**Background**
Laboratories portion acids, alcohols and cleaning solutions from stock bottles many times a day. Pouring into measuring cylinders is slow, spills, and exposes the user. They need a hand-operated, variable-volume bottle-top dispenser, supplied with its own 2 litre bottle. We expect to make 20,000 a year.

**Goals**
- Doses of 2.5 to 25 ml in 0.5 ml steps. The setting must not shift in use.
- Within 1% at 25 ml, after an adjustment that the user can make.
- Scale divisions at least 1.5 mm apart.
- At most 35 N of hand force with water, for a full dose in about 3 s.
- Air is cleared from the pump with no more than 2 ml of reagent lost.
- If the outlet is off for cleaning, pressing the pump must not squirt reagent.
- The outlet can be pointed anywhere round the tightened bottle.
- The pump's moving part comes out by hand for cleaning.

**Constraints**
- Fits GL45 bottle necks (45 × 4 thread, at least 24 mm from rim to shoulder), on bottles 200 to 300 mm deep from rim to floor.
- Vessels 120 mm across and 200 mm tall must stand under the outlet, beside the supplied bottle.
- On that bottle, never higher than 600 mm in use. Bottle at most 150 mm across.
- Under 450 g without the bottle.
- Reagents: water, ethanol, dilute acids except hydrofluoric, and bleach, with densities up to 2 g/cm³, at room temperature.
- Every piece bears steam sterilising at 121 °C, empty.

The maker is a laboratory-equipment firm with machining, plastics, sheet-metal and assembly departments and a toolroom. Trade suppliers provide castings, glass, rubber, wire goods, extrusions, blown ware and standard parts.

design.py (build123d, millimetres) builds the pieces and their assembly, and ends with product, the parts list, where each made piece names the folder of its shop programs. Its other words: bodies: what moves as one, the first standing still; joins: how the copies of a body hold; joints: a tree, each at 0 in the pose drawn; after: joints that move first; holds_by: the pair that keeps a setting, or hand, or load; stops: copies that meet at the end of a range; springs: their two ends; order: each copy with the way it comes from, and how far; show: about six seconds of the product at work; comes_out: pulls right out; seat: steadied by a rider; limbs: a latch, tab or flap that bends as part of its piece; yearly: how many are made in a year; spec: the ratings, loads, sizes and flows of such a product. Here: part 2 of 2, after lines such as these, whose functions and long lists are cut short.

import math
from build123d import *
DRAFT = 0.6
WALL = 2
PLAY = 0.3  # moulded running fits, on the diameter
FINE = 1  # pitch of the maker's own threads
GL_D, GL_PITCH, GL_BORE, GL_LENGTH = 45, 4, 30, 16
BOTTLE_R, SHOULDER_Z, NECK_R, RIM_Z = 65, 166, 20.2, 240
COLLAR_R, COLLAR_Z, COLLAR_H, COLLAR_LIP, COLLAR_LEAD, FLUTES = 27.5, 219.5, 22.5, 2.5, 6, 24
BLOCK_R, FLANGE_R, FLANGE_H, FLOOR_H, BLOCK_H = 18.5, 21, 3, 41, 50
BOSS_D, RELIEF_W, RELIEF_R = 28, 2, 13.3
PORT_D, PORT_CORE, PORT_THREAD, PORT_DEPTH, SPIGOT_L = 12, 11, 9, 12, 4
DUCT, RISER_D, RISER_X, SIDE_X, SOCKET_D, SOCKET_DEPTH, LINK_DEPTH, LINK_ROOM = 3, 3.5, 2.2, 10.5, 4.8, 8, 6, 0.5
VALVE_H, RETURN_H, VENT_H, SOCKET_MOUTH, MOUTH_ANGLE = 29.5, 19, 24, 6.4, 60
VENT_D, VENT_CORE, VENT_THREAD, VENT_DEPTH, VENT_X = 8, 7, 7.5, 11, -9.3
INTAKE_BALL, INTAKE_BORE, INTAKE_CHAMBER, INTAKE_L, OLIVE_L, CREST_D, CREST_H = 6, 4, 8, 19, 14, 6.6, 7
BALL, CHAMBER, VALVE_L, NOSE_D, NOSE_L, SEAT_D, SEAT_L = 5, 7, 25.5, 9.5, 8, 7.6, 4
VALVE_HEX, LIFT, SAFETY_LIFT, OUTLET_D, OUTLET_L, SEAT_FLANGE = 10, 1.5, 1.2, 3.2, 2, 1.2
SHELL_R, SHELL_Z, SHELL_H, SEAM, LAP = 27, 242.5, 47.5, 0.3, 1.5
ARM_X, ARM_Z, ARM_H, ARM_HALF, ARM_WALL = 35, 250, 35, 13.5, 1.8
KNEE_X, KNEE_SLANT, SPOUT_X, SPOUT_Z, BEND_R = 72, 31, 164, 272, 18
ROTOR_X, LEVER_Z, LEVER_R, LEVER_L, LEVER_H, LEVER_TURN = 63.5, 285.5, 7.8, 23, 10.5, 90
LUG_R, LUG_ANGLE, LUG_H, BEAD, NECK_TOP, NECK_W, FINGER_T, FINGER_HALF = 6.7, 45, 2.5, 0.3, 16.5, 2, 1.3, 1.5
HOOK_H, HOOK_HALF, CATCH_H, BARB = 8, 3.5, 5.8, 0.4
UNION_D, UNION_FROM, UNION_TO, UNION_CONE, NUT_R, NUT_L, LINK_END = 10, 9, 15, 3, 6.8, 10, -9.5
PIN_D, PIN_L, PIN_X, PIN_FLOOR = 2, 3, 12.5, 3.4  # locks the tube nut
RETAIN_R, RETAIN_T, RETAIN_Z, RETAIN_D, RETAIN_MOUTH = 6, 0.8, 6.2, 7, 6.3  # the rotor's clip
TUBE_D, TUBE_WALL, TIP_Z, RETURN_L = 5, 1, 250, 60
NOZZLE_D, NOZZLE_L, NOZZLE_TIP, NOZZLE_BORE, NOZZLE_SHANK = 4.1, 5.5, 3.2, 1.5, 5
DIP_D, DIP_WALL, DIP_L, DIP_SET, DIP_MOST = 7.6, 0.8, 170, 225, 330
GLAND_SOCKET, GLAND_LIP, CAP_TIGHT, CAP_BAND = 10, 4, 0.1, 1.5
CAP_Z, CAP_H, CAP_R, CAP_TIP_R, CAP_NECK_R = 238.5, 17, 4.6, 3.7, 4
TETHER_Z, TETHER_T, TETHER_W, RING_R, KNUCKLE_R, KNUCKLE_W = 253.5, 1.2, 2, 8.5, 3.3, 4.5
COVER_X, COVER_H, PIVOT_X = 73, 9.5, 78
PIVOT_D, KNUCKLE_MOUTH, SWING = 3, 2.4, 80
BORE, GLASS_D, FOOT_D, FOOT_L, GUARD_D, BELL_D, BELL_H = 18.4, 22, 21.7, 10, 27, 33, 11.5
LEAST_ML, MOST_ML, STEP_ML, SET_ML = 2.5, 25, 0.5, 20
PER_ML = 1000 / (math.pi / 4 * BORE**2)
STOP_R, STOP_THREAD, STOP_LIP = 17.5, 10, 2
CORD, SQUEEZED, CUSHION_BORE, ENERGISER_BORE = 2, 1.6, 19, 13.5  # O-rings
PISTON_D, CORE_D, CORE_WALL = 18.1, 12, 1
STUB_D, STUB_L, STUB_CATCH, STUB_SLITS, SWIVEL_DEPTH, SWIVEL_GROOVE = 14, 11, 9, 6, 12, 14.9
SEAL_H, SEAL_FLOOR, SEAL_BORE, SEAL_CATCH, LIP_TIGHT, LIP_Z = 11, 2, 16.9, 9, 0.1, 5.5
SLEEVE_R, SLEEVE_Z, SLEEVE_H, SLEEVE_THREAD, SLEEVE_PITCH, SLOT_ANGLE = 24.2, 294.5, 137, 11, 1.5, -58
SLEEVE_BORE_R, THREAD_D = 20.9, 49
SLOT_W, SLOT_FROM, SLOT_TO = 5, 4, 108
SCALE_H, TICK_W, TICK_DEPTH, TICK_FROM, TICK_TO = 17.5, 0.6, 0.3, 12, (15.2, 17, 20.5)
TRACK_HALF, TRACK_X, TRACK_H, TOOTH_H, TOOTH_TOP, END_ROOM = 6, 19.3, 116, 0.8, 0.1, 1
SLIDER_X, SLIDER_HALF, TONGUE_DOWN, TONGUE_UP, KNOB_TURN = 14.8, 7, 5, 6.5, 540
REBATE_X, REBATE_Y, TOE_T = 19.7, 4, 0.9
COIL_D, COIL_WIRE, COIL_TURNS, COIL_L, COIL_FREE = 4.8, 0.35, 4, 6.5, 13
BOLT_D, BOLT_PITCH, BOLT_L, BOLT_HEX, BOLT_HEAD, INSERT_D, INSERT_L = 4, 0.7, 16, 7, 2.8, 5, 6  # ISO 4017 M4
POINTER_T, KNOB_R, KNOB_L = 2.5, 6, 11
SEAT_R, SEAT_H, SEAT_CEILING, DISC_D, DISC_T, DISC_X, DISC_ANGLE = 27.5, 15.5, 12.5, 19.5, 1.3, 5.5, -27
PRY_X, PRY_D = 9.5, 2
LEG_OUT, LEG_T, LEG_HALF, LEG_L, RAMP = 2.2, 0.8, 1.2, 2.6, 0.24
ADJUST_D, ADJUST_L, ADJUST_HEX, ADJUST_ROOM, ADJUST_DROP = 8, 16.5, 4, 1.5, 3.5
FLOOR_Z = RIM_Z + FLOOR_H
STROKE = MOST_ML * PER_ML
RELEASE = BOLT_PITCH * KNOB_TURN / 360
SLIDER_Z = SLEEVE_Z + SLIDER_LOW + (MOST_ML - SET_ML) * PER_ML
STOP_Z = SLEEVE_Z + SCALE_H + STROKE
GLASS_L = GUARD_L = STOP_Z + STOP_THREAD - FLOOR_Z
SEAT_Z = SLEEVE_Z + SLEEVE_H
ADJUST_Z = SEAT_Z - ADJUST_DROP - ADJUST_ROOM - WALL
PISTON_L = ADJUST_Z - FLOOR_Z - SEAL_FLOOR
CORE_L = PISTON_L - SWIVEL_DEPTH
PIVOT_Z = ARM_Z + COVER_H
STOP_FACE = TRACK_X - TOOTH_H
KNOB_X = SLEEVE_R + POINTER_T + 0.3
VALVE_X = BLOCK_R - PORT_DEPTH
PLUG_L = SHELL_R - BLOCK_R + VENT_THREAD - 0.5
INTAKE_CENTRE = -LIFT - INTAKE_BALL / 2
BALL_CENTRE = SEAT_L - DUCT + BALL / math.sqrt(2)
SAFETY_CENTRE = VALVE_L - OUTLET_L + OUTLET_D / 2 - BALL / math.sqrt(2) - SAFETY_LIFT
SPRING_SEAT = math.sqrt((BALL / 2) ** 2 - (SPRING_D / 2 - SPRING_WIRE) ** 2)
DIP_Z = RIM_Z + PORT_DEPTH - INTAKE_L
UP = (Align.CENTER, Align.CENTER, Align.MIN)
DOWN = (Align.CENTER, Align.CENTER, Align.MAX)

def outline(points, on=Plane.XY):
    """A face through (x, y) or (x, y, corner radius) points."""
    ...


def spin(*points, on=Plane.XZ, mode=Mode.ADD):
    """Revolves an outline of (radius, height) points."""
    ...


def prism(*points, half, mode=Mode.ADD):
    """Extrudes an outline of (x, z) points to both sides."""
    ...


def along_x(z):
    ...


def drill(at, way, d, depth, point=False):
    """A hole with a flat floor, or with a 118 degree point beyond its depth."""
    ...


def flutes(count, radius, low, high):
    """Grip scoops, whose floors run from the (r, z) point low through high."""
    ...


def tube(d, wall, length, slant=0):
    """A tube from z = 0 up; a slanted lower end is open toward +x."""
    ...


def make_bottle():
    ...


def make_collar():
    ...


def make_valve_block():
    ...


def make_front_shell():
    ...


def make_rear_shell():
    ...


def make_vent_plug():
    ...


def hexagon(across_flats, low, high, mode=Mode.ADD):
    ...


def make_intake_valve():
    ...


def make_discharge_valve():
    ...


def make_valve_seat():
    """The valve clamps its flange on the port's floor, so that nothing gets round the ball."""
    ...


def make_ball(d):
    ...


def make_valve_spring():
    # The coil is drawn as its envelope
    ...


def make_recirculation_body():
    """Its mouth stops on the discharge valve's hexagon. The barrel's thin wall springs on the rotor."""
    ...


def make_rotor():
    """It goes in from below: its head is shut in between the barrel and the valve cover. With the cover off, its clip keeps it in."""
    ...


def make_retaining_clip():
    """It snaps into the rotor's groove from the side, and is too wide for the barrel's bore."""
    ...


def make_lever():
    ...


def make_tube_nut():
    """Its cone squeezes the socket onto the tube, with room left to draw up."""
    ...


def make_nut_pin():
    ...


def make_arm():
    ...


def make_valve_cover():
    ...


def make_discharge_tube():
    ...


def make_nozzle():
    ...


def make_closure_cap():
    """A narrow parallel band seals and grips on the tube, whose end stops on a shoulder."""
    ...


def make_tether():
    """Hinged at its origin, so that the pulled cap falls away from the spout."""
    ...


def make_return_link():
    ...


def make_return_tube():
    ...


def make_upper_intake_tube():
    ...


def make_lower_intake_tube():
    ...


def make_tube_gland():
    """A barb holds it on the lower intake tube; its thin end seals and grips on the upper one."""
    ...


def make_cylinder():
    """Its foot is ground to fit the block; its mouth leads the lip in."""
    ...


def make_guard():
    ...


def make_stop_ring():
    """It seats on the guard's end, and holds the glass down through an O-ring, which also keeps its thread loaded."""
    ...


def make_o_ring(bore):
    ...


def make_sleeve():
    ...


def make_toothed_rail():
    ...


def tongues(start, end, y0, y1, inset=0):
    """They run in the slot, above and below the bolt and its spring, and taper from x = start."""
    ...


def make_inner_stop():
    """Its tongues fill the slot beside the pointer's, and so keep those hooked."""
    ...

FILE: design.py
def make_pointer():
    """Its tip is one tick wide, and centred on the tick."""
    h, top, toe = SLIDER_HALF, SLIDER_HALF + TICK_W / 2, REBATE_X - 0.1
    with BuildPart() as part:
        extrude(outline([(-h, 1 - h, 2.5), (h, 1 - h, 2.5), (h, top, 2), (-TICK_FROM, top), (-TICK_FROM, top - TICK_W), (-h, 1.5, 2)], Plane.YZ.offset(TRACK_X)), 10, taper=DRAFT)
        Cylinder(SLEEVE_R + POINTER_T, 3 * h, mode=Mode.INTERSECT)
        spin((0, TRACK_X), (KNOB_R - 0.4, TRACK_X), (KNOB_R - 0.5, KNOB_X), (0, KNOB_X), on=along_x(0))
        Cylinder(SLEEVE_R, 3 * h, mode=Mode.SUBTRACT)
        # Toes on its tongues hook behind the rail, so that the loose slider neither cocks nor lifts
        tongues(SLEEVE_R + 0.5, toe - TOE_T, (PLAY - SLOT_W) / 2, -0.05)
        tongues(toe, toe - TOE_T, 0.2 - REBATE_Y, -0.5, 0.2)
        drill((STOP_FACE, 0, 0), (1, 0, 0), COIL_D + 0.2, COIL_L)
        drill((TRACK_X, 0, 0), (1, 0, 0), BOLT_D + 0.2, 10)
    return part.part


def make_release_spring():
    # It pushes the inner stop out of the teeth as the knob is loosened; drawn as its envelope
    return tube(COIL_D, COIL_WIRE, COIL_L)


def make_knob():
    tip = SLIDER_X + BOLT_HEAD + BOLT_L - KNOB_X + 1.5
    with BuildPart() as part:
        spin((INSERT_D / 2, 0), (KNOB_R, 0), (KNOB_R - 1.2, KNOB_L, 1.2), (1.3, KNOB_L), (1, KNOB_L - 0.5), (0, KNOB_L - 0.5), (0, tip), (BOLT_D / 2 + 0.1, tip), (BOLT_D / 2 + 0.2, INSERT_L), (INSERT_D / 2, INSERT_L))
        flutes(8, 1.2, (KNOB_R - 0.5, 1.5), (KNOB_R - 2, KNOB_L))
    return part.part


def make_bolt():
    with BuildPart() as part:
        with BuildSketch():
            RegularPolygon(BOLT_HEX / 2, 6, major_radius=False)
        extrude(amount=BOLT_HEAD)
        Cylinder(BOLT_D / 2, BOLT_L, align=DOWN)
    return part.part


def make_insert():
    with BuildPart() as part:
        Cylinder(INSERT_D / 2, INSERT_L, align=DOWN)
        Hole(BOLT_D / 2)
    return part.part


def make_piston_seat():
    boss = ADJUST_D / 2 + 2.5
    with BuildPart() as part:
        spin((THREAD_D / 2, 0), (SEAT_R, 0, 0.5), (SEAT_R - 1.4, SEAT_H - 0.8, 2.5), (DISC_X + DISC_D / 2 + 4, SEAT_H, 60), (ADJUST_D / 2, SEAT_H), (ADJUST_D / 2, -ADJUST_DROP), (boss, -ADJUST_DROP), (boss + 0.3, SEAT_CEILING - 1, 0.8),
             (THREAD_D / 2 - 1, SEAT_CEILING), (THREAD_D / 2, SLEEVE_THREAD + 0.3))
        drill((DISC_X, 0, SEAT_H), (0, 0, -1), DISC_D + PLAY, DISC_T)
        # The calibration cover's legs snap through this window
        with Locations((PRY_X, 0, SEAT_H)):
            Box(2 * LEG_HALF + 0.6, 2 * LEG_OUT, SEAT_H / 2, align=DOWN, mode=Mode.SUBTRACT)
        flutes(FLUTES, 3, (SEAT_R - 0.25, 1.5), (SEAT_R - 2.1, SEAT_H))
    return part.part


def stub_slits():
    with BuildPart() as part:
        with PolarLocations(0, STUB_SLITS):
            add(extrude(outline([(0, -0.9), (STUB_D, -0.9), (STUB_D, 0.9), (0, 0.9)], Plane.XY.offset(-STUB_L)), STUB_L - 1, taper=1, mode=Mode.PRIVATE))
    return part.part


def make_calibration_screw():
    """The piston swivels on its slit stub, so that turning the sleeve can't alter the calibration."""
    top, r, barb, catch = WALL + ADJUST_L + ADJUST_ROOM - 0.5, STUB_D / 2 - 0.1, STUB_D / 2 + BEAD, -STUB_CATCH - 0.05
    with BuildPart() as part:
        spin((r - 1.2, -STUB_L), (r - 0.2, -STUB_L), (barb, catch - 0.5), (barb, catch), (r, catch), (r, 0), (PISTON_D / 2, 0), (PISTON_D / 2, WALL), (ADJUST_D / 2, WALL), (ADJUST_D / 2, top - 0.6),
             (ADJUST_D / 2 - 0.6, top), (0, top), (0, top - 10), (1.7, top - 10), (1.8, -0.5), (r - 1.5, -0.5))
        add(stub_slits(), mode=Mode.SUBTRACT)
        hexagon(ADJUST_HEX + 0.15, top, top - 8, Mode.SUBTRACT)
    return part.part


def make_calibration_cover():
    """Its peg slides in the screw's socket; being off centre, it keeps the screw from turning."""
    inside, crest = LEG_OUT - LEG_T, LEG_OUT + RAMP
    with BuildPart() as part:
        with Locations((DISC_X, 0, 0)):
            Cylinder(DISC_D / 2, DISC_T, align=UP)
        hexagon(ADJUST_HEX, 0, -6)
        drill((0, 0, -6), (0, 0, 1), 2, 6)
        # A pin prises it out by this hole, between the two ramped legs that hold it
        drill((PRY_X, 0, DISC_T), (0, 0, -1), PRY_D, DISC_T)
        with Locations((PRY_X, 0, 0)), PolarLocations(0, 2, 90):
            add(prism((inside - 0.1, 0), (LEG_OUT, 0), (LEG_OUT, -LEG_L), (crest, -LEG_L - 0.5), (crest, -LEG_L - 0.7), (LEG_OUT - 0.1, -LEG_L - 1.7), (inside, -LEG_L - 1.7), half=LEG_HALF, mode=Mode.PRIVATE))
    return part.part


def make_piston():
    """Moulded over its core. The nose has a groove for the O-ring and one for the seal's bead."""
    r, nose, floor, neck = PISTON_D / 2, SEAL_BORE / 2 - 0.05, SEAL_BORE / 2 - SQUEEZED, SEAL_BORE / 2 - BARB - 0.05
    low, high, catch, end = LIP_Z - SEAL_FLOOR - 1.3, LIP_Z - SEAL_FLOOR + 1.3, SEAL_CATCH - SEAL_FLOOR, SEAL_H - SEAL_FLOOR + PLAY
    with BuildPart() as part:
        spin((CORE_D / 2, 0), (nose - 0.7, 0), (nose - 0.25, 1.2), (nose - 0.25, low), (floor, low), (floor, high), (nose, high), (nose, catch), (neck, catch), (neck, end), (r, end), (r, PISTON_L),
             (STUB_D / 2, PISTON_L), (STUB_D / 2, PISTON_L - STUB_CATCH), (SWIVEL_GROOVE / 2, PISTON_L - STUB_CATCH), (SWIVEL_GROOVE / 2, CORE_L + 0.5), (STUB_D / 2 - 0.3, CORE_L + 0.5),
             (STUB_D / 2 - 0.3, CORE_L), (CORE_D / 2, CORE_L))
    return part.part


def make_piston_core():
    return tube(CORE_D, CORE_WALL, CORE_L)


def seal_profile():
    """(radius, height) from the wetted face, over the lip, to the skirt's end."""
    lip, body = (BORE + LIP_TIGHT) / 2, PISTON_D / 2
    return [(body - 0.2, 0), (body, 0.4), (body, LIP_Z - 1.3), (lip, LIP_Z - 0.5), (lip, LIP_Z + 0.5), (body, LIP_Z + 1.3), (body, SEAL_H)]


def make_piston_seal():
    """A cup with a plain wetted face, snapped on the piston; an O-ring on its dry side presses the lip on the glass."""
    r = SEAL_BORE / 2
    with BuildPart() as part:
        spin((0, 0), *seal_profile(), (r + 0.05, SEAL_H), (r - BARB, SEAL_CATCH + 0.7), (r - BARB, SEAL_CATCH + 0.3), (r, SEAL_CATCH - 0.05),
             (r, LIP_Z - 0.8), (r - 0.25, LIP_Z - 1.8), (r - 0.25, SEAL_FLOOR, 0.4), (0, SEAL_FLOOR))
    return part.part


def thread(male, d, pitch, start, end):
    ends = [[0, 0, p] if isinstance(p, (int, float)) else list(p) for p in (start, end)]
    return {"male": male, "d": d, "pitch": pitch, "from": ends[0], "to": ends[1]}


THREADS = {
    "Bottle": [thread(True, GL_D, GL_PITCH, RIM_Z - GL_LENGTH, RIM_Z - 2.5)],
    "Collar": [thread(False, GL_D, GL_PITCH, COLLAR_LEAD, RIM_Z - COLLAR_Z)],
    "Valve block": [thread(True, BOSS_D, FINE, FLOOR_H + RELIEF_W, BLOCK_H), thread(False, PORT_D, FINE, 0, PORT_THREAD),
                    thread(False, PORT_D, FINE, (BLOCK_R, 0, VALVE_H), (BLOCK_R - PORT_THREAD, 0, VALVE_H)), thread(False, VENT_D, FINE, (-BLOCK_R, 0, VENT_H), (VENT_THREAD - BLOCK_R, 0, VENT_H))],
    "Vent plug": [thread(True, VENT_D, FINE, -PLUG_L, -PLUG_L + VENT_THREAD + 2)],
    "Intake valve": [thread(True, PORT_D, FINE, -SPIGOT_L, -PORT_DEPTH - 0.5)],
    "Discharge valve": [thread(True, PORT_D, FINE, SPIGOT_L, PORT_DEPTH + 0.5)],
    "Recirculation body": [thread(True, UNION_D, FINE, (UNION_FROM, 0, 0), (UNION_TO, 0, 0))],
    "Tube nut": [thread(False, UNION_D, FINE, 0, UNION_TO - UNION_FROM - 0.7)],
    "Guard": [thread(False, BOSS_D, FINE, 0, BLOCK_H - FLOOR_H + 0.5), thread(True, GUARD_D, FINE, GUARD_L - STOP_THREAD - 2 * FINE, GUARD_L)],
    "Stop ring": [thread(False, GUARD_D, FINE, 0, STOP_THREAD)],
    "Sleeve": [thread(True, THREAD_D, SLEEVE_PITCH, SLEEVE_H, SLEEVE_H + SLEEVE_THREAD)],
    "Piston seat": [thread(False, THREAD_D, SLEEVE_PITCH, 0, SLEEVE_THREAD + 0.3), thread(False, ADJUST_D, FINE, -ADJUST_DROP, SEAT_H - DISC_T)],
    "Calibration screw": [thread(True, ADJUST_D, FINE, WALL, WALL + ADJUST_L + ADJUST_ROOM - 0.5)],
}

FORWARD = Rot(0, 90, 0)
VALVE = Pos(VALVE_X, 0, RIM_Z + VALVE_H) * FORWARD
SLEEVE = Pos(0, 0, SLEEVE_Z) * Rot(0, 0, SLOT_ANGLE)
SLIDER = Pos(0, 0, SLIDER_Z) * Rot(0, 0, SLOT_ANGLE)
TOP = Rot(0, 0, DISC_ANGLE)
COVER = Pos(0, 0, SEAT_Z + SEAT_H - DISC_T) * TOP

if __name__ == "__main__":
    assembly = Compound(children=[
        Location() * make_bottle(),  # Bottle-1
        Pos(0, 0, COLLAR_Z) * make_collar(),  # Collar-1
        Pos(0, 0, RIM_Z) * make_valve_block(),  # Valve block-1
        Pos(0, 0, SHELL_Z) * make_front_shell(),  # Front shell-1
        Pos(0, 0, SHELL_Z) * Rot(0, 0, 180) * make_rear_shell(),  # Rear shell-1
        Pos(-SHELL_R, 0, RIM_Z + VENT_H) * Rot(0, -90, 0) * make_vent_plug(),  # Vent plug-1
        Pos(0, 0, RIM_Z + PORT_DEPTH) * make_intake_valve(),  # Intake valve-1
        Pos(0, 0, RIM_Z + PORT_DEPTH + INTAKE_CENTRE) * make_ball(INTAKE_BALL),  # Intake ball-1
        VALVE * make_discharge_valve(),  # Discharge valve-1
        VALVE * make_valve_seat(),  # Valve seat-1
        VALVE * Pos(0, 0, BALL_CENTRE) * make_ball(BALL),  # Discharge ball-1
        VALVE * Pos(0, 0, BALL_CENTRE + SPRING_SEAT) * make_valve_spring(),  # Valve spring-1
        VALVE * Pos(0, 0, SAFETY_CENTRE) * make_ball(BALL),  # Safety ball-1
        Pos(ROTOR_X, 0, SPOUT_Z) * make_recirculation_body(),  # Recirculation body-1
        Pos(ROTOR_X, 0, SPOUT_Z) * make_rotor(),  # Rotor-1
        Pos(ROTOR_X, 0, SPOUT_Z + RETAIN_Z) * make_retaining_clip(),  # Retaining clip-1
        Pos(ROTOR_X, 0, LEVER_Z) * make_lever(),  # Lever-1
        Pos(ROTOR_X + UNION_FROM + 1, 0, SPOUT_Z) * FORWARD * make_tube_nut(),  # Tube nut-1
        Pos(ROTOR_X + PIN_X, 0, SPOUT_Z + PIN_FLOOR) * make_nut_pin(),  # Nut pin-1
        Pos(BLOCK_R - LINK_DEPTH + LINK_ROOM, 0, RIM_Z + RETURN_H) * FORWARD * make_return_link(),  # Return link-1
        Pos(SPOUT_X, 0, SPOUT_Z) * make_discharge_tube(),  # Discharge tube-1
        Pos(SPOUT_X, 0, TIP_Z) * make_nozzle(),  # Nozzle-1
        Pos(ARM_X, 0, ARM_Z) * make_arm(),  # Arm-1
        Pos(ARM_X, 0, ARM_Z) * make_valve_cover(),  # Valve cover-1
        Pos(PIVOT_X, 0, PIVOT_Z) * make_tether(),  # Tether-1
        Pos(SPOUT_X, 0, CAP_Z) * make_closure_cap(),  # Closure cap-1
        Pos(SIDE_X, 0, RIM_Z + SOCKET_DEPTH - RETURN_L) * make_return_tube(),  # Return tube-1
        Pos(0, 0, DIP_Z - DIP_L) * make_upper_intake_tube(),  # Upper intake tube-1
        Pos(0, 0, DIP_Z - DIP_SET) * make_lower_intake_tube(),  # Lower intake tube-1
        Pos(0, 0, DIP_Z - DIP_SET + DIP_L - GLAND_LIP - GLAND_SOCKET) * make_tube_gland(),  # Tube gland-1
        Pos(0, 0, FLOOR_Z) * make_cylinder(),  # Cylinder-1
        Pos(0, 0, FLOOR_Z) * make_guard(),  # Guard-1
        Pos(0, 0, STOP_Z) * make_stop_ring(),  # Stop ring-1
        Pos(0, 0, FLOOR_Z + GLASS_L + SQUEEZED / 2) * make_o_ring(CUSHION_BORE),  # Cylinder O-ring-1
        SLEEVE * make_sleeve(),  # Sleeve-1
        SLEEVE * make_toothed_rail(),  # Toothed rail-1
        SLIDER * make_inner_stop(),  # Inner stop-1
        SLIDER * Pos(SLIDER_X + BOLT_HEAD, 0, 0) * Rot(0, -90, 0) * make_bolt(),  # Bolt-1
        SLIDER * make_pointer(),  # Pointer-1
        SLIDER * Pos(STOP_FACE, 0, 0) * FORWARD * make_release_spring(),  # Release spring-1
        SLIDER * Pos(KNOB_X, 0, 0) * FORWARD * make_knob(),  # Knob-1
        SLIDER * Pos(KNOB_X, 0, 0) * Rot(0, -90, 0) * make_insert(),  # Insert-1
        Pos(0, 0, SEAT_Z) * TOP * make_piston_seat(),  # Piston seat-1
        Pos(0, 0, ADJUST_Z) * TOP * make_calibration_screw(),  # Calibration screw-1
        COVER * make_calibration_cover(),  # Calibration cover-1
        Pos(0, 0, FLOOR_Z + SEAL_FLOOR) * make_piston(),  # Piston-1
        Pos(0, 0, FLOOR_Z + SEAL_FLOOR) * make_piston_core(),  # Piston core-1
        Pos(0, 0, FLOOR_Z + LIP_Z) * make_o_ring(ENERGISER_BORE),  # Piston O-ring-1
        Pos(0, 0, FLOOR_Z) * make_piston_seal(),  # Piston seal-1
    ])

RED, WHITE, NATURAL, BLACK, MILKY = "#c8141e plastic", "#dfe3e2 plastic", "#f2f2ec plastic", "black plastic", "translucent #c4e4f2 plastic"
MADE = {
    "Bottle": ("PP", MILKY), "Collar": ("PP", RED), "Valve block": ("PTFE", NATURAL), "Front shell": ("PP", WHITE), "Rear shell": ("PP", WHITE), "Vent plug": ("PP", WHITE),
    "Intake valve": ("ETFE", NATURAL), "Discharge valve": ("PFA", NATURAL), "Valve seat": ("PFA", NATURAL), "Recirculation body": ("PFA", NATURAL), "Rotor": ("PTFE", NATURAL),
    "Valve spring": ("tantalum", "stainless steel"),
    "Retaining clip": ("stainless spring steel 301", "stainless steel"), "Nut pin": ("stainless steel 316", "stainless steel"),
    "Lever": ("PP", RED), "Tube nut": ("PP", RED), "Arm": ("PP", WHITE), "Valve cover": ("PP", RED), "Tether": ("PP", RED), "Closure cap": ("PP", RED),
    "Return link": ("FEP", "clear"), "Discharge tube": ("FEP", "clear"), "Return tube": ("FEP", "clear"), "Upper intake tube": ("FEP", "clear"), "Lower intake tube": ("FEP", "clear"), "Tube gland": ("PFA", NATURAL),
    "Cylinder": ("borosilicate glass 3.3", "clear"), "Guard": ("PP-GF30", BLACK), "Stop ring": ("PP-GF30", BLACK), "Sleeve": ("PP", WHITE), "Toothed rail": ("PP-GF30", BLACK),
    "Inner stop": ("PP-GF30", BLACK), "Pointer": ("PP", RED), "Knob": ("PP", RED), "Piston seat": ("PP", RED), "Calibration screw": ("PP-GF30", BLACK),
    "Calibration cover": ("PP", WHITE), "Piston seal": ("PFA", NATURAL), "Piston": ("ETFE", NATURAL), "Nozzle": ("PFA", NATURAL),
    "Piston core": ("stainless steel 316", "stainless steel"), "Release spring": ("stainless spring steel 301", "stainless steel"),
}
pieces = {name: {"folder": name.lower().replace(" ", "_"), "material": material, "finish": finish} for name, (material, finish) in MADE.items()}
for name, threads in THREADS.items():
    pieces[name]["threads"] = threads
for name in ("Tether", "Return tube", "Return link", "Discharge tube", "Upper intake tube"):
    pieces[name]["flexible"] = True
for name, d in (("Intake ball", INTAKE_BALL), ("Discharge ball", BALL), ("Safety ball", BALL)):
    pieces[name] = {"bought": f"ceramic ball {d} mm, Al2O3, grade 10", "material": "ceramic Al2O3", "finish": "white ceramic", "grams": round(0.002 * d**3, 2)}
for name, bore in (("Cylinder O-ring", CUSHION_BORE), ("Piston O-ring", ENERGISER_BORE)):
    pieces[name] = {"bought": f"ORING {bore}x{CORD}", "material": "rubber FKM"}
pieces["Bolt"] = {"bought": f"ISO4017 M{BOLT_D}x{BOLT_L}", "material": "stainless steel 316"}
pieces["Insert"] = {"bought": f"INSERT M{BOLT_D}x{INSERT_L}"}


def copies(*names):
    return [f"{name}-1" for name in names]


def on_bolt(x):
    return list((SLIDER * Pos(x, 0, 0)).position)


def put(*names, way=None, travel=0, **more):
    step = {"put": [name if name[0] == "@" else f"{name}-1" for name in names], **more}
    return {**step, "from": way, "travel": travel} if way else step


X, Z, BACK, BELOW = [1, 0, 0], [0, 0, 1], [-1, 0, 0], [0, 0, -1]
OUT = [math.cos(math.radians(SLOT_ANGLE)), math.sin(math.radians(SLOT_ANGLE)), 0]
IN = [-v for v in OUT]
KNOB_AT = on_bolt(KNOB_X)
VALVE_Z = RIM_Z + VALVE_H
TO_MOST, TO_LEAST = (SET_ML - MOST_ML) * PER_ML, (SET_ML - LEAST_ML) * PER_ML
CAP_PULL = math.degrees(CAP_BAND / (SPOUT_X - PIVOT_X))
COLLAR_TURN, SEAT_TURN = 360 * 3.25, 360 * math.ceil(SLEEVE_THREAD / SLEEVE_PITCH)
LEGS, LEG_BEND = {"front leg": -1, "rear leg": 1}, 5
GRIP_AT = [0, -SLEEVE_R, SLEEVE_Z + 40]


def act(name, joint, grip, at, hold, by, curve, source="worked"):
    by = [copies(*pair) if isinstance(pair, tuple) else pair for pair in by]
    return {"act": name, "joint": joint, "from": curve[0][0], "to": curve[-1][0], "grip": f"{grip}-1", "at": at, "hold": f"{hold}-1", "by": by, "curve": curve, "source": source}


RUB = ("Piston seal", "Cylinder")
ACTS = [
    act("draw out the intake tube", "telescope", "Lower intake tube", [0, -DIP_D / 2 - DIP_WALL, 100], "Upper intake tube", [("Tube gland", "Upper intake tube")], [[DIP_L - DIP_SET, 24], [DIP_L - DIP_SET + 2, 20], [0, 20]]),
    act("screw cap", "collar", "Collar", [0, -COLLAR_R, COLLAR_Z + 10], "Bottle", [("Collar", "Bottle"), ("Valve block", "Bottle")], [[COLLAR_TURN, 20], [30, 30], [0, 1500]], "usual 1 to 2 N m"),
    act("swivel the spout", "swivel", "Arm", [60, -12.4, ARM_Z + 15], "Bottle", [("Valve block", "Collar"), ("Valve block", "Bottle"), "the collar's clamping force"], [[0, 9], [5, 7], [90, 7]]),
    act("turn the lever to recirculate", "lever", "Lever", [ROTOR_X + 17, 3.5, LEVER_Z + 4], "Arm", [("Rotor", "Recirculation body")], [[0, 18], [5, 15], [LEVER_TURN - 2, 15], [LEVER_TURN, 20]]),
    act("pull off the push cap", "cap", "Closure cap", [SPOUT_X, -4, CAP_Z + 7], "Arm", [("Closure cap", "Discharge tube")], [[0, 12], [0.7 * CAP_PULL, 10], [CAP_PULL, 0], [SWING, 0]]),
    act("loosen the volume knob", "knob", "Knob", [(KNOB_X + 5) * OUT[0], (KNOB_X + 5) * OUT[1], SLIDER_Z + 5.4], "Sleeve", [("Knob", "Pointer")], [[0, 100], [30, 5], [KNOB_TURN, 5]]),
    act("slide the pointer", "volume", "Pointer", [(SLEEVE_R + 1.5) * OUT[0], (SLEEVE_R + 1.5) * OUT[1], SLIDER_Z + SLIDER_HALF], "Sleeve", [("Pointer", "Sleeve")], [[0, 0.3], [TO_MOST, 0.3]]),
    act("tighten the volume knob", "knob", "Knob", [(KNOB_X + 5) * OUT[0], (KNOB_X + 5) * OUT[1], SLIDER_Z + 5.4], "Sleeve", [("Knob", "Pointer")], [[KNOB_TURN, 5], [30, 5], [0, 140]]),
    act("fill", "stroke.slide", "Sleeve", GRIP_AT, "Bottle", [RUB, "suction"], [[0, 18], [2, 15], [STROKE - 1, 15], [STROKE, 22]], "usual 10 to 30 N"),
    act("dispense", "stroke.slide", "Sleeve", GRIP_AT, "Bottle", [RUB, "back pressure"], [[STROKE, 26], [STROKE - 2, 24], [1, 24], [0, 30]], "usual 10 to 30 N"),
    act("unscrew the piston seat", "seat", "Piston seat", [0, -SEAT_R + 0.7, SEAT_Z + 6], "Sleeve", [("Piston seat", "Sleeve"), RUB], [[0, 600], [20, 60], [SEAT_TURN, 60]]),
    {"act": "lift", "mate": "bench", "grip": "Collar-1", "at": [0, -COLLAR_R, COLLAR_Z + 10], "by": ["weight"], "curve": [[0, 0], [1, 6], [100, 6]], "source": "worked"},
]

product = {
    "name": "Variable bottle-top dispenser, 2.5 to 25 ml, with recirculation valve",
    "yearly": 20000,
    "pieces": pieces,
    "bodies": {
        "bottle": copies("Bottle"),
        "collar": copies("Collar"),
        # Lever, arm, spout, valves and tubes come off for cleaning, and the spring then shuts the safety ball; here they stay put
        "block": copies("Valve block", "Front shell", "Rear shell", "Vent plug", "Intake valve", "Discharge valve", "Valve seat", "Valve spring", "Safety ball", "Recirculation body", "Tube nut", "Nut pin",
                        "Return link", "Discharge tube", "Nozzle", "Arm", "Valve cover", "Return tube", "Upper intake tube", "Cylinder", "Guard", "Stop ring", "Cylinder O-ring"),
        "intake ball": copies("Intake ball"),
        "discharge ball": copies("Discharge ball"),
        "rotor": copies("Rotor", "Lever", "Retaining clip"),
        "cap": copies("Closure cap", "Tether"),
        "lower tube": copies("Lower intake tube", "Tube gland"),
        "sleeve": copies("Sleeve", "Toothed rail"),
        "pointer": copies("Pointer", "Release spring"),
        "inner stop": copies("Inner stop", "Bolt"),
        "knob": copies("Knob", "Insert"),
        "seat": copies("Piston seat"),
        "cover": copies("Calibration cover"),
        "piston": copies("Calibration screw", "Piston", "Piston core", "Piston O-ring", "Piston seal"),
    },
    "joins": [[*copies(a, b), how] for a, b, how in (
        ("Front shell", "Rear shell", "weld"), ("Cylinder", "Valve block", "press"), ("Valve seat", "Discharge valve", "press"),
        ("Recirculation body", "Discharge valve", "press"), ("Return link", "Valve block", "press"), ("Return link", "Recirculation body", "press"),
        ("Discharge tube", "Recirculation body", "press"), ("Valve cover", "Recirculation body", "snap"), ("Closure cap", "Tether", "snap"), ("Lever", "Rotor", "snap"),
        ("Retaining clip", "Rotor", "snap"), ("Nut pin", "Tube nut", "press"), ("Nut pin", "Recirculation body", "press"),
        ("Arm", "Front shell", "snap"), ("Arm", "Discharge tube", "snap"), ("Nozzle", "Discharge tube", "press"),
        ("Piston", "Piston core", "overmould"), ("Piston seal", "Piston", "snap"), ("Piston", "Calibration screw", "snap"),
        ("Return tube", "Valve block", "press"), ("Upper intake tube", "Intake valve", "press"), ("Tube gland", "Lower intake tube", "press"),
        ("Toothed rail", "Sleeve", "press"), ("Bolt", "Inner stop", "press"),
        ("Insert", "Knob", "press"))],  # the knurled insert is set in hot
    "joints": [
        {"name": "collar", "type": "screw", "on": "bottle", "moves": "collar", "at": [0, 0, RIM_Z], "axis": Z, "pitch": GL_PITCH, "range": [0, COLLAR_TURN], "comes_out": True},
        {"name": "swivel", "type": "hinge", "on": "collar", "moves": "block", "at": [0, 0, RIM_Z + FLANGE_H], "axis": Z, "holds_by": copies("Valve block", "Collar")},
        {"name": "intake", "type": "slide", "on": "block", "moves": "intake ball", "at": [0, 0, RIM_Z + PORT_DEPTH + INTAKE_CENTRE], "axis": Z, "range": [0, LIFT], "holds_by": "load"},
        # The flow lifts this ball as far as the spring lets it; it has no stop there
        {"name": "discharge", "type": "slide", "on": "block", "moves": "discharge ball", "at": [VALVE_X + BALL_CENTRE, 0, VALVE_Z], "axis": X, "range": [0, LIFT], "holds_by": "load"},
        {"name": "lever", "type": "hinge", "on": "block", "moves": "rotor", "at": [ROTOR_X, 0, SPOUT_Z], "axis": BELOW, "range": [0, LEVER_TURN], "holds_by": copies("Rotor", "Recirculation body")},
        {"name": "cap", "type": "hinge", "on": "block", "moves": "cap", "at": [PIVOT_X, 0, PIVOT_Z], "axis": [0, 1, 0], "range": [0, SWING], "holds_by": copies("Closure cap", "Discharge tube")},
        # The tube is set with the dispenser lifted clear of the bottle, not just unscrewed
        {"name": "telescope", "type": "slide", "on": "block", "moves": "lower tube", "at": [0, 0, DIP_Z - DIP_L], "axis": BELOW, "range": [DIP_L - DIP_SET, DIP_MOST - DIP_SET],
         "after": {"collar": COLLAR_TURN}, "comes_out": True, "holds_by": copies("Tube gland", "Upper intake tube")},
        # The sleeve lifts at any setting, with the knob tight; the full stroke needs the pointer at 25 ml
        {"name": "stroke", "type": "turn-slide", "on": "block", "moves": "sleeve", "at": [0, 0, SLEEVE_Z], "axis": Z, "range": [0, STROKE],
         "after": {"volume": TO_MOST}, "holds_by": copies("Piston seal", "Cylinder")},
        {"name": "volume", "type": "slide", "on": "sleeve", "moves": "pointer", "at": KNOB_AT, "axis": Z, "range": [TO_MOST, TO_LEAST],
         "after": {"knob": KNOB_TURN, "release": RELEASE}, "holds_by": copies("Inner stop", "Toothed rail")},
        {"name": "release", "type": "slide", "on": "pointer", "moves": "inner stop", "at": KNOB_AT, "axis": IN, "range": [0, RELEASE], "after": {"knob": KNOB_TURN}},
        {"name": "knob", "type": "screw", "on": "inner stop", "moves": "knob", "at": KNOB_AT, "axis": OUT, "pitch": BOLT_PITCH, "range": [0, 360 * 9.5], "comes_out": True},
        {"name": "seat", "type": "screw", "on": "sleeve", "moves": "seat", "at": [0, 0, SEAT_Z], "axis": Z, "pitch": SLEEVE_PITCH, "range": [0, 360 * (SLEEVE_THREAD + ADJUST_DROP + 0.5) / SLEEVE_PITCH], "comes_out": True},
        {"name": "cover", "type": "slide", "on": "seat", "moves": "cover", "at": [0, 0, SEAT_Z + SEAT_H], "axis": Z, "range": [0, 10], "after": dict.fromkeys(LEGS, LEG_BEND), "comes_out": True,
         "holds_by": copies("Calibration cover", "Piston seat")},
        # Calibration takes a turn and a half each way, with the piston down; the rest of the range takes the screw out
        {"name": "calibration", "type": "screw", "on": "seat", "moves": "piston", "at": [0, 0, SEAT_Z], "axis": Z, "pitch": FINE, "range": [-360 * ADJUST_L / FINE, 360 * ADJUST_ROOM / FINE],
         "after": {"cover": 10, "stroke.slide": ADJUST_L + 1}, "comes_out": True},
    ],
    "stops": [
        {"joint": "collar", "at": 0, "between": copies("Valve block", "Bottle")},
        {"joint": "intake", "at": 0, "between": copies("Intake ball", "Intake valve")},
        {"joint": "intake", "at": LIFT, "between": copies("Intake ball", "Valve block")},
        {"joint": "discharge", "at": 0, "between": copies("Discharge ball", "Valve seat")},
        {"joint": "lever", "at": 0, "between": copies("Lever", "Arm")},
        {"joint": "lever", "at": LEVER_TURN, "between": copies("Lever", "Arm")},
        {"joint": "cap", "at": 0, "between": copies("Closure cap", "Discharge tube")},
        {"joint": "cap", "at": SWING, "between": copies("Tether", "Valve cover")},
        {"joint": "telescope", "at": DIP_L - DIP_SET, "between": copies("Tube gland", "Intake valve")},
        {"joint": "stroke.slide", "at": 0, "between": copies("Piston seal", "Valve block")},
        {"joint": "stroke.slide", "at": STROKE, "between": copies("Inner stop", "Stop ring")},
        {"joint": "volume", "at": TO_MOST, "between": copies("Inner stop", "Toothed rail")},
        {"joint": "volume", "at": TO_LEAST, "between": copies("Inner stop", "Toothed rail")},
        {"joint": "release", "at": 0, "between": copies("Inner stop", "Toothed rail")},
        {"joint": "release", "at": RELEASE, "between": copies("Knob", "Pointer")},
        {"joint": "knob", "at": 0, "between": copies("Knob", "Pointer")},
        {"joint": "calibration", "at": 360 * ADJUST_ROOM / FINE, "between": copies("Calibration screw", "Piston seat")},
        {"joint": "seat", "at": 0, "between": copies("Piston seat", "Sleeve")},
    ],
    "limbs": [{"name": name, "of": "Calibration cover-1", "box": [[PRY_X - 2, min(0, 3 * way), -LEG_L - 2], [PRY_X + 2, max(0, 3 * way), -0.1]],
               "at": list((COVER * Pos(PRY_X, way * (LEG_OUT - LEG_T / 2), 0)).position), "axis": list((TOP * Pos(-way, 0, 0)).position), "range": [0, LEG_BEND]} for name, way in LEGS.items()],
    "springs": [{"copy": "Valve spring-1", "from": ["discharge ball", [VALVE_X + BALL_CENTRE + SPRING_SEAT, 0, VALVE_Z]], "to": ["block", [VALVE_X + SAFETY_CENTRE - SPRING_SEAT, 0, VALVE_Z]]},
                {"copy": "Release spring-1", "from": ["inner stop", on_bolt(STOP_FACE)], "to": ["pointer", on_bolt(STOP_FACE + COIL_L)]}],
    "order": [
        {"group": "intake valve", "steps": [put("Intake valve"), put("Intake ball", way=Z, travel=10)]},
        {"group": "discharge valve", "steps": [put("Discharge valve"), put("Safety ball", way=BACK, travel=26), put("Valve spring", way=BACK, travel=22), put("Discharge ball", way=BACK, travel=10),
                                               put("Valve seat", way=BACK, travel=6)]},
        {"group": "spout", "steps": [put("Recirculation body"), put("Rotor", way=BELOW, travel=43), put("Retaining clip", way=BACK, travel=14), put("Return link", way=BACK, travel=25), put("Tube nut", way=X, travel=10), put("Discharge tube", way=X, travel=14), put("Nut pin", way=Z, travel=8),
                                     put("Nozzle", way=BELOW, travel=7)]},
        {"group": "cover", "steps": [put("Valve cover"), put("Tether", way=Z, travel=12), put("Closure cap", way=BELOW, travel=5)]},
        {"group": "stop", "steps": [put("Inner stop"), put("Bolt", way=IN, travel=20), put("Release spring", way=OUT, travel=17)]},
        {"group": "knob", "steps": [put("Knob"), put("Insert", way=IN, travel=8)]},
        {"group": "sleeve", "steps": [put("Sleeve"), put("Toothed rail", path=[[5 * v for v in IN], [0, 0, 150]]), put("Pointer", way=OUT, travel=14, turn={"at": [0, 0, SLIDER_Z], "axis": Z, "angle": 4.5}),
                                      put("@stop", path=[[17 * v for v in IN], [0, 0, 130]]), put("@knob", way=OUT, travel=9)]},
        {"group": "plunger", "steps": [put("Piston core"), put("Piston", way=Z, travel=135), put("Piston O-ring", way=BELOW, travel=6), put("Piston seal", way=BELOW, travel=12)]},
        {"group": "piston", "steps": [put("Piston seat"), put("Calibration screw", way=BELOW, travel=15), put("@plunger", way=BELOW, travel=13)]},
        {"group": "lower tube", "steps": [put("Lower intake tube"), put("Tube gland", way=Z, travel=8)]},
        {"group": "dispenser", "steps": [
            put("Valve block"), put("Collar", way=Z, travel=72), put("Cylinder", way=Z, travel=12), put("Guard", way=Z, travel=140), put("Rear shell", way=BACK, travel=30), put("Front shell", way=X, travel=30),
            put("Vent plug", way=BACK, travel=18), put("@intake valve", way=BELOW, travel=35), put("@discharge valve", way=X, travel=35), put("@spout", way=X, travel=30), put("Arm", way=Z, travel=45),
            put("@cover", way=BELOW, travel=22), put("Lever", way=Z, travel=14), put("@sleeve", way=Z, travel=125), put("Cylinder O-ring", way=Z, travel=30), put("Stop ring", way=Z, travel=40), put("@piston", way=Z, travel=165),
            put("Calibration cover", way=Z, travel=10), put("Return tube", way=BELOW, travel=30), put("Upper intake tube", way=BELOW, travel=16), put("@lower tube", way=BELOW, travel=118)]},
        put("Bottle"),
        put("@dispenser", way=Z, travel=235),
    ],
    "show": [
        {"move": {"cap": SWING}, "seconds": 0.8},
        {"move": {"knob": KNOB_TURN, "release": RELEASE}, "seconds": 0.5},
        {"move": {"volume": TO_MOST}, "seconds": 0.6},
        {"move": {"knob": 0, "release": 0}, "seconds": 0.4},
        {"move": {"stroke.slide": STROKE, "intake": LIFT}, "seconds": 1.6},
        {"move": {"intake": 0, "discharge": LIFT}, "seconds": 0.1},
        {"move": {"stroke.slide": 0}, "seconds": 1.6},
        {"move": {"discharge": 0, "lever": LEVER_TURN}, "seconds": 0.6},
    ],
    "spec": {
        "size": [SPOUT_X + RING_R + BOTTLE_R, 2 * BOTTLE_R, SEAT_Z + SEAT_H],
        "mates": [["Collar-1", "GL45 cap"], ["Bottle-1", "GL45 neck"]],
        "wetted": copies("Bottle", "Lower intake tube", "Tube gland", "Upper intake tube", "Intake valve", "Intake ball", "Valve block", "Cylinder", "Piston seal", "Valve seat", "Discharge ball", "Valve spring",
                         "Safety ball", "Discharge valve", "Recirculation body", "Rotor", "Return link", "Return tube", "Discharge tube", "Nozzle", "Closure cap"),
        "meets": ["water", "ethanol", "acid", "bleach", "autoclave"],
        "range_c": [15, 121],  # it dispenses at 15 to 40 C and is autoclaved empty
        "bar": 1.2,
        "loads": [{"joint": "stroke.slide", "newtons": 30}, {"in": "Cylinder-1", "bar": 1.2}],
        "flows": [
            {"of": "water", "in": [0, 0, DIP_Z - DIP_SET + 10], "out": [RISER_X, 0, FLOOR_Z - 2], "open": {"intake": LIFT}, "shut": {"intake": 0}, "bore": 1},
            {"of": "water", "bar": 1.2, "in": [RISER_X, 0, FLOOR_Z - 2], "out": [SPOUT_X, 0, TIP_Z - NOZZLE_L + 1], "open": {"discharge": LIFT, "lever": 0}, "shut": {"discharge": LIFT, "lever": LEVER_TURN}, "bore": 0.8},
            {"of": "water", "in": [RISER_X, 0, FLOOR_Z - 2], "out": [SIDE_X, 0, RIM_Z - 20], "open": {"discharge": LIFT, "lever": LEVER_TURN}, "shut": {"discharge": LIFT, "lever": 0}, "bore": 0.8},
            {"of": "air", "in": [-SHELL_R - 1, 0, RIM_Z + VENT_H], "out": [VENT_X, 0, RIM_Z + 2], "bore": 1.2},
        ],
        "acts": ACTS,
    },
}
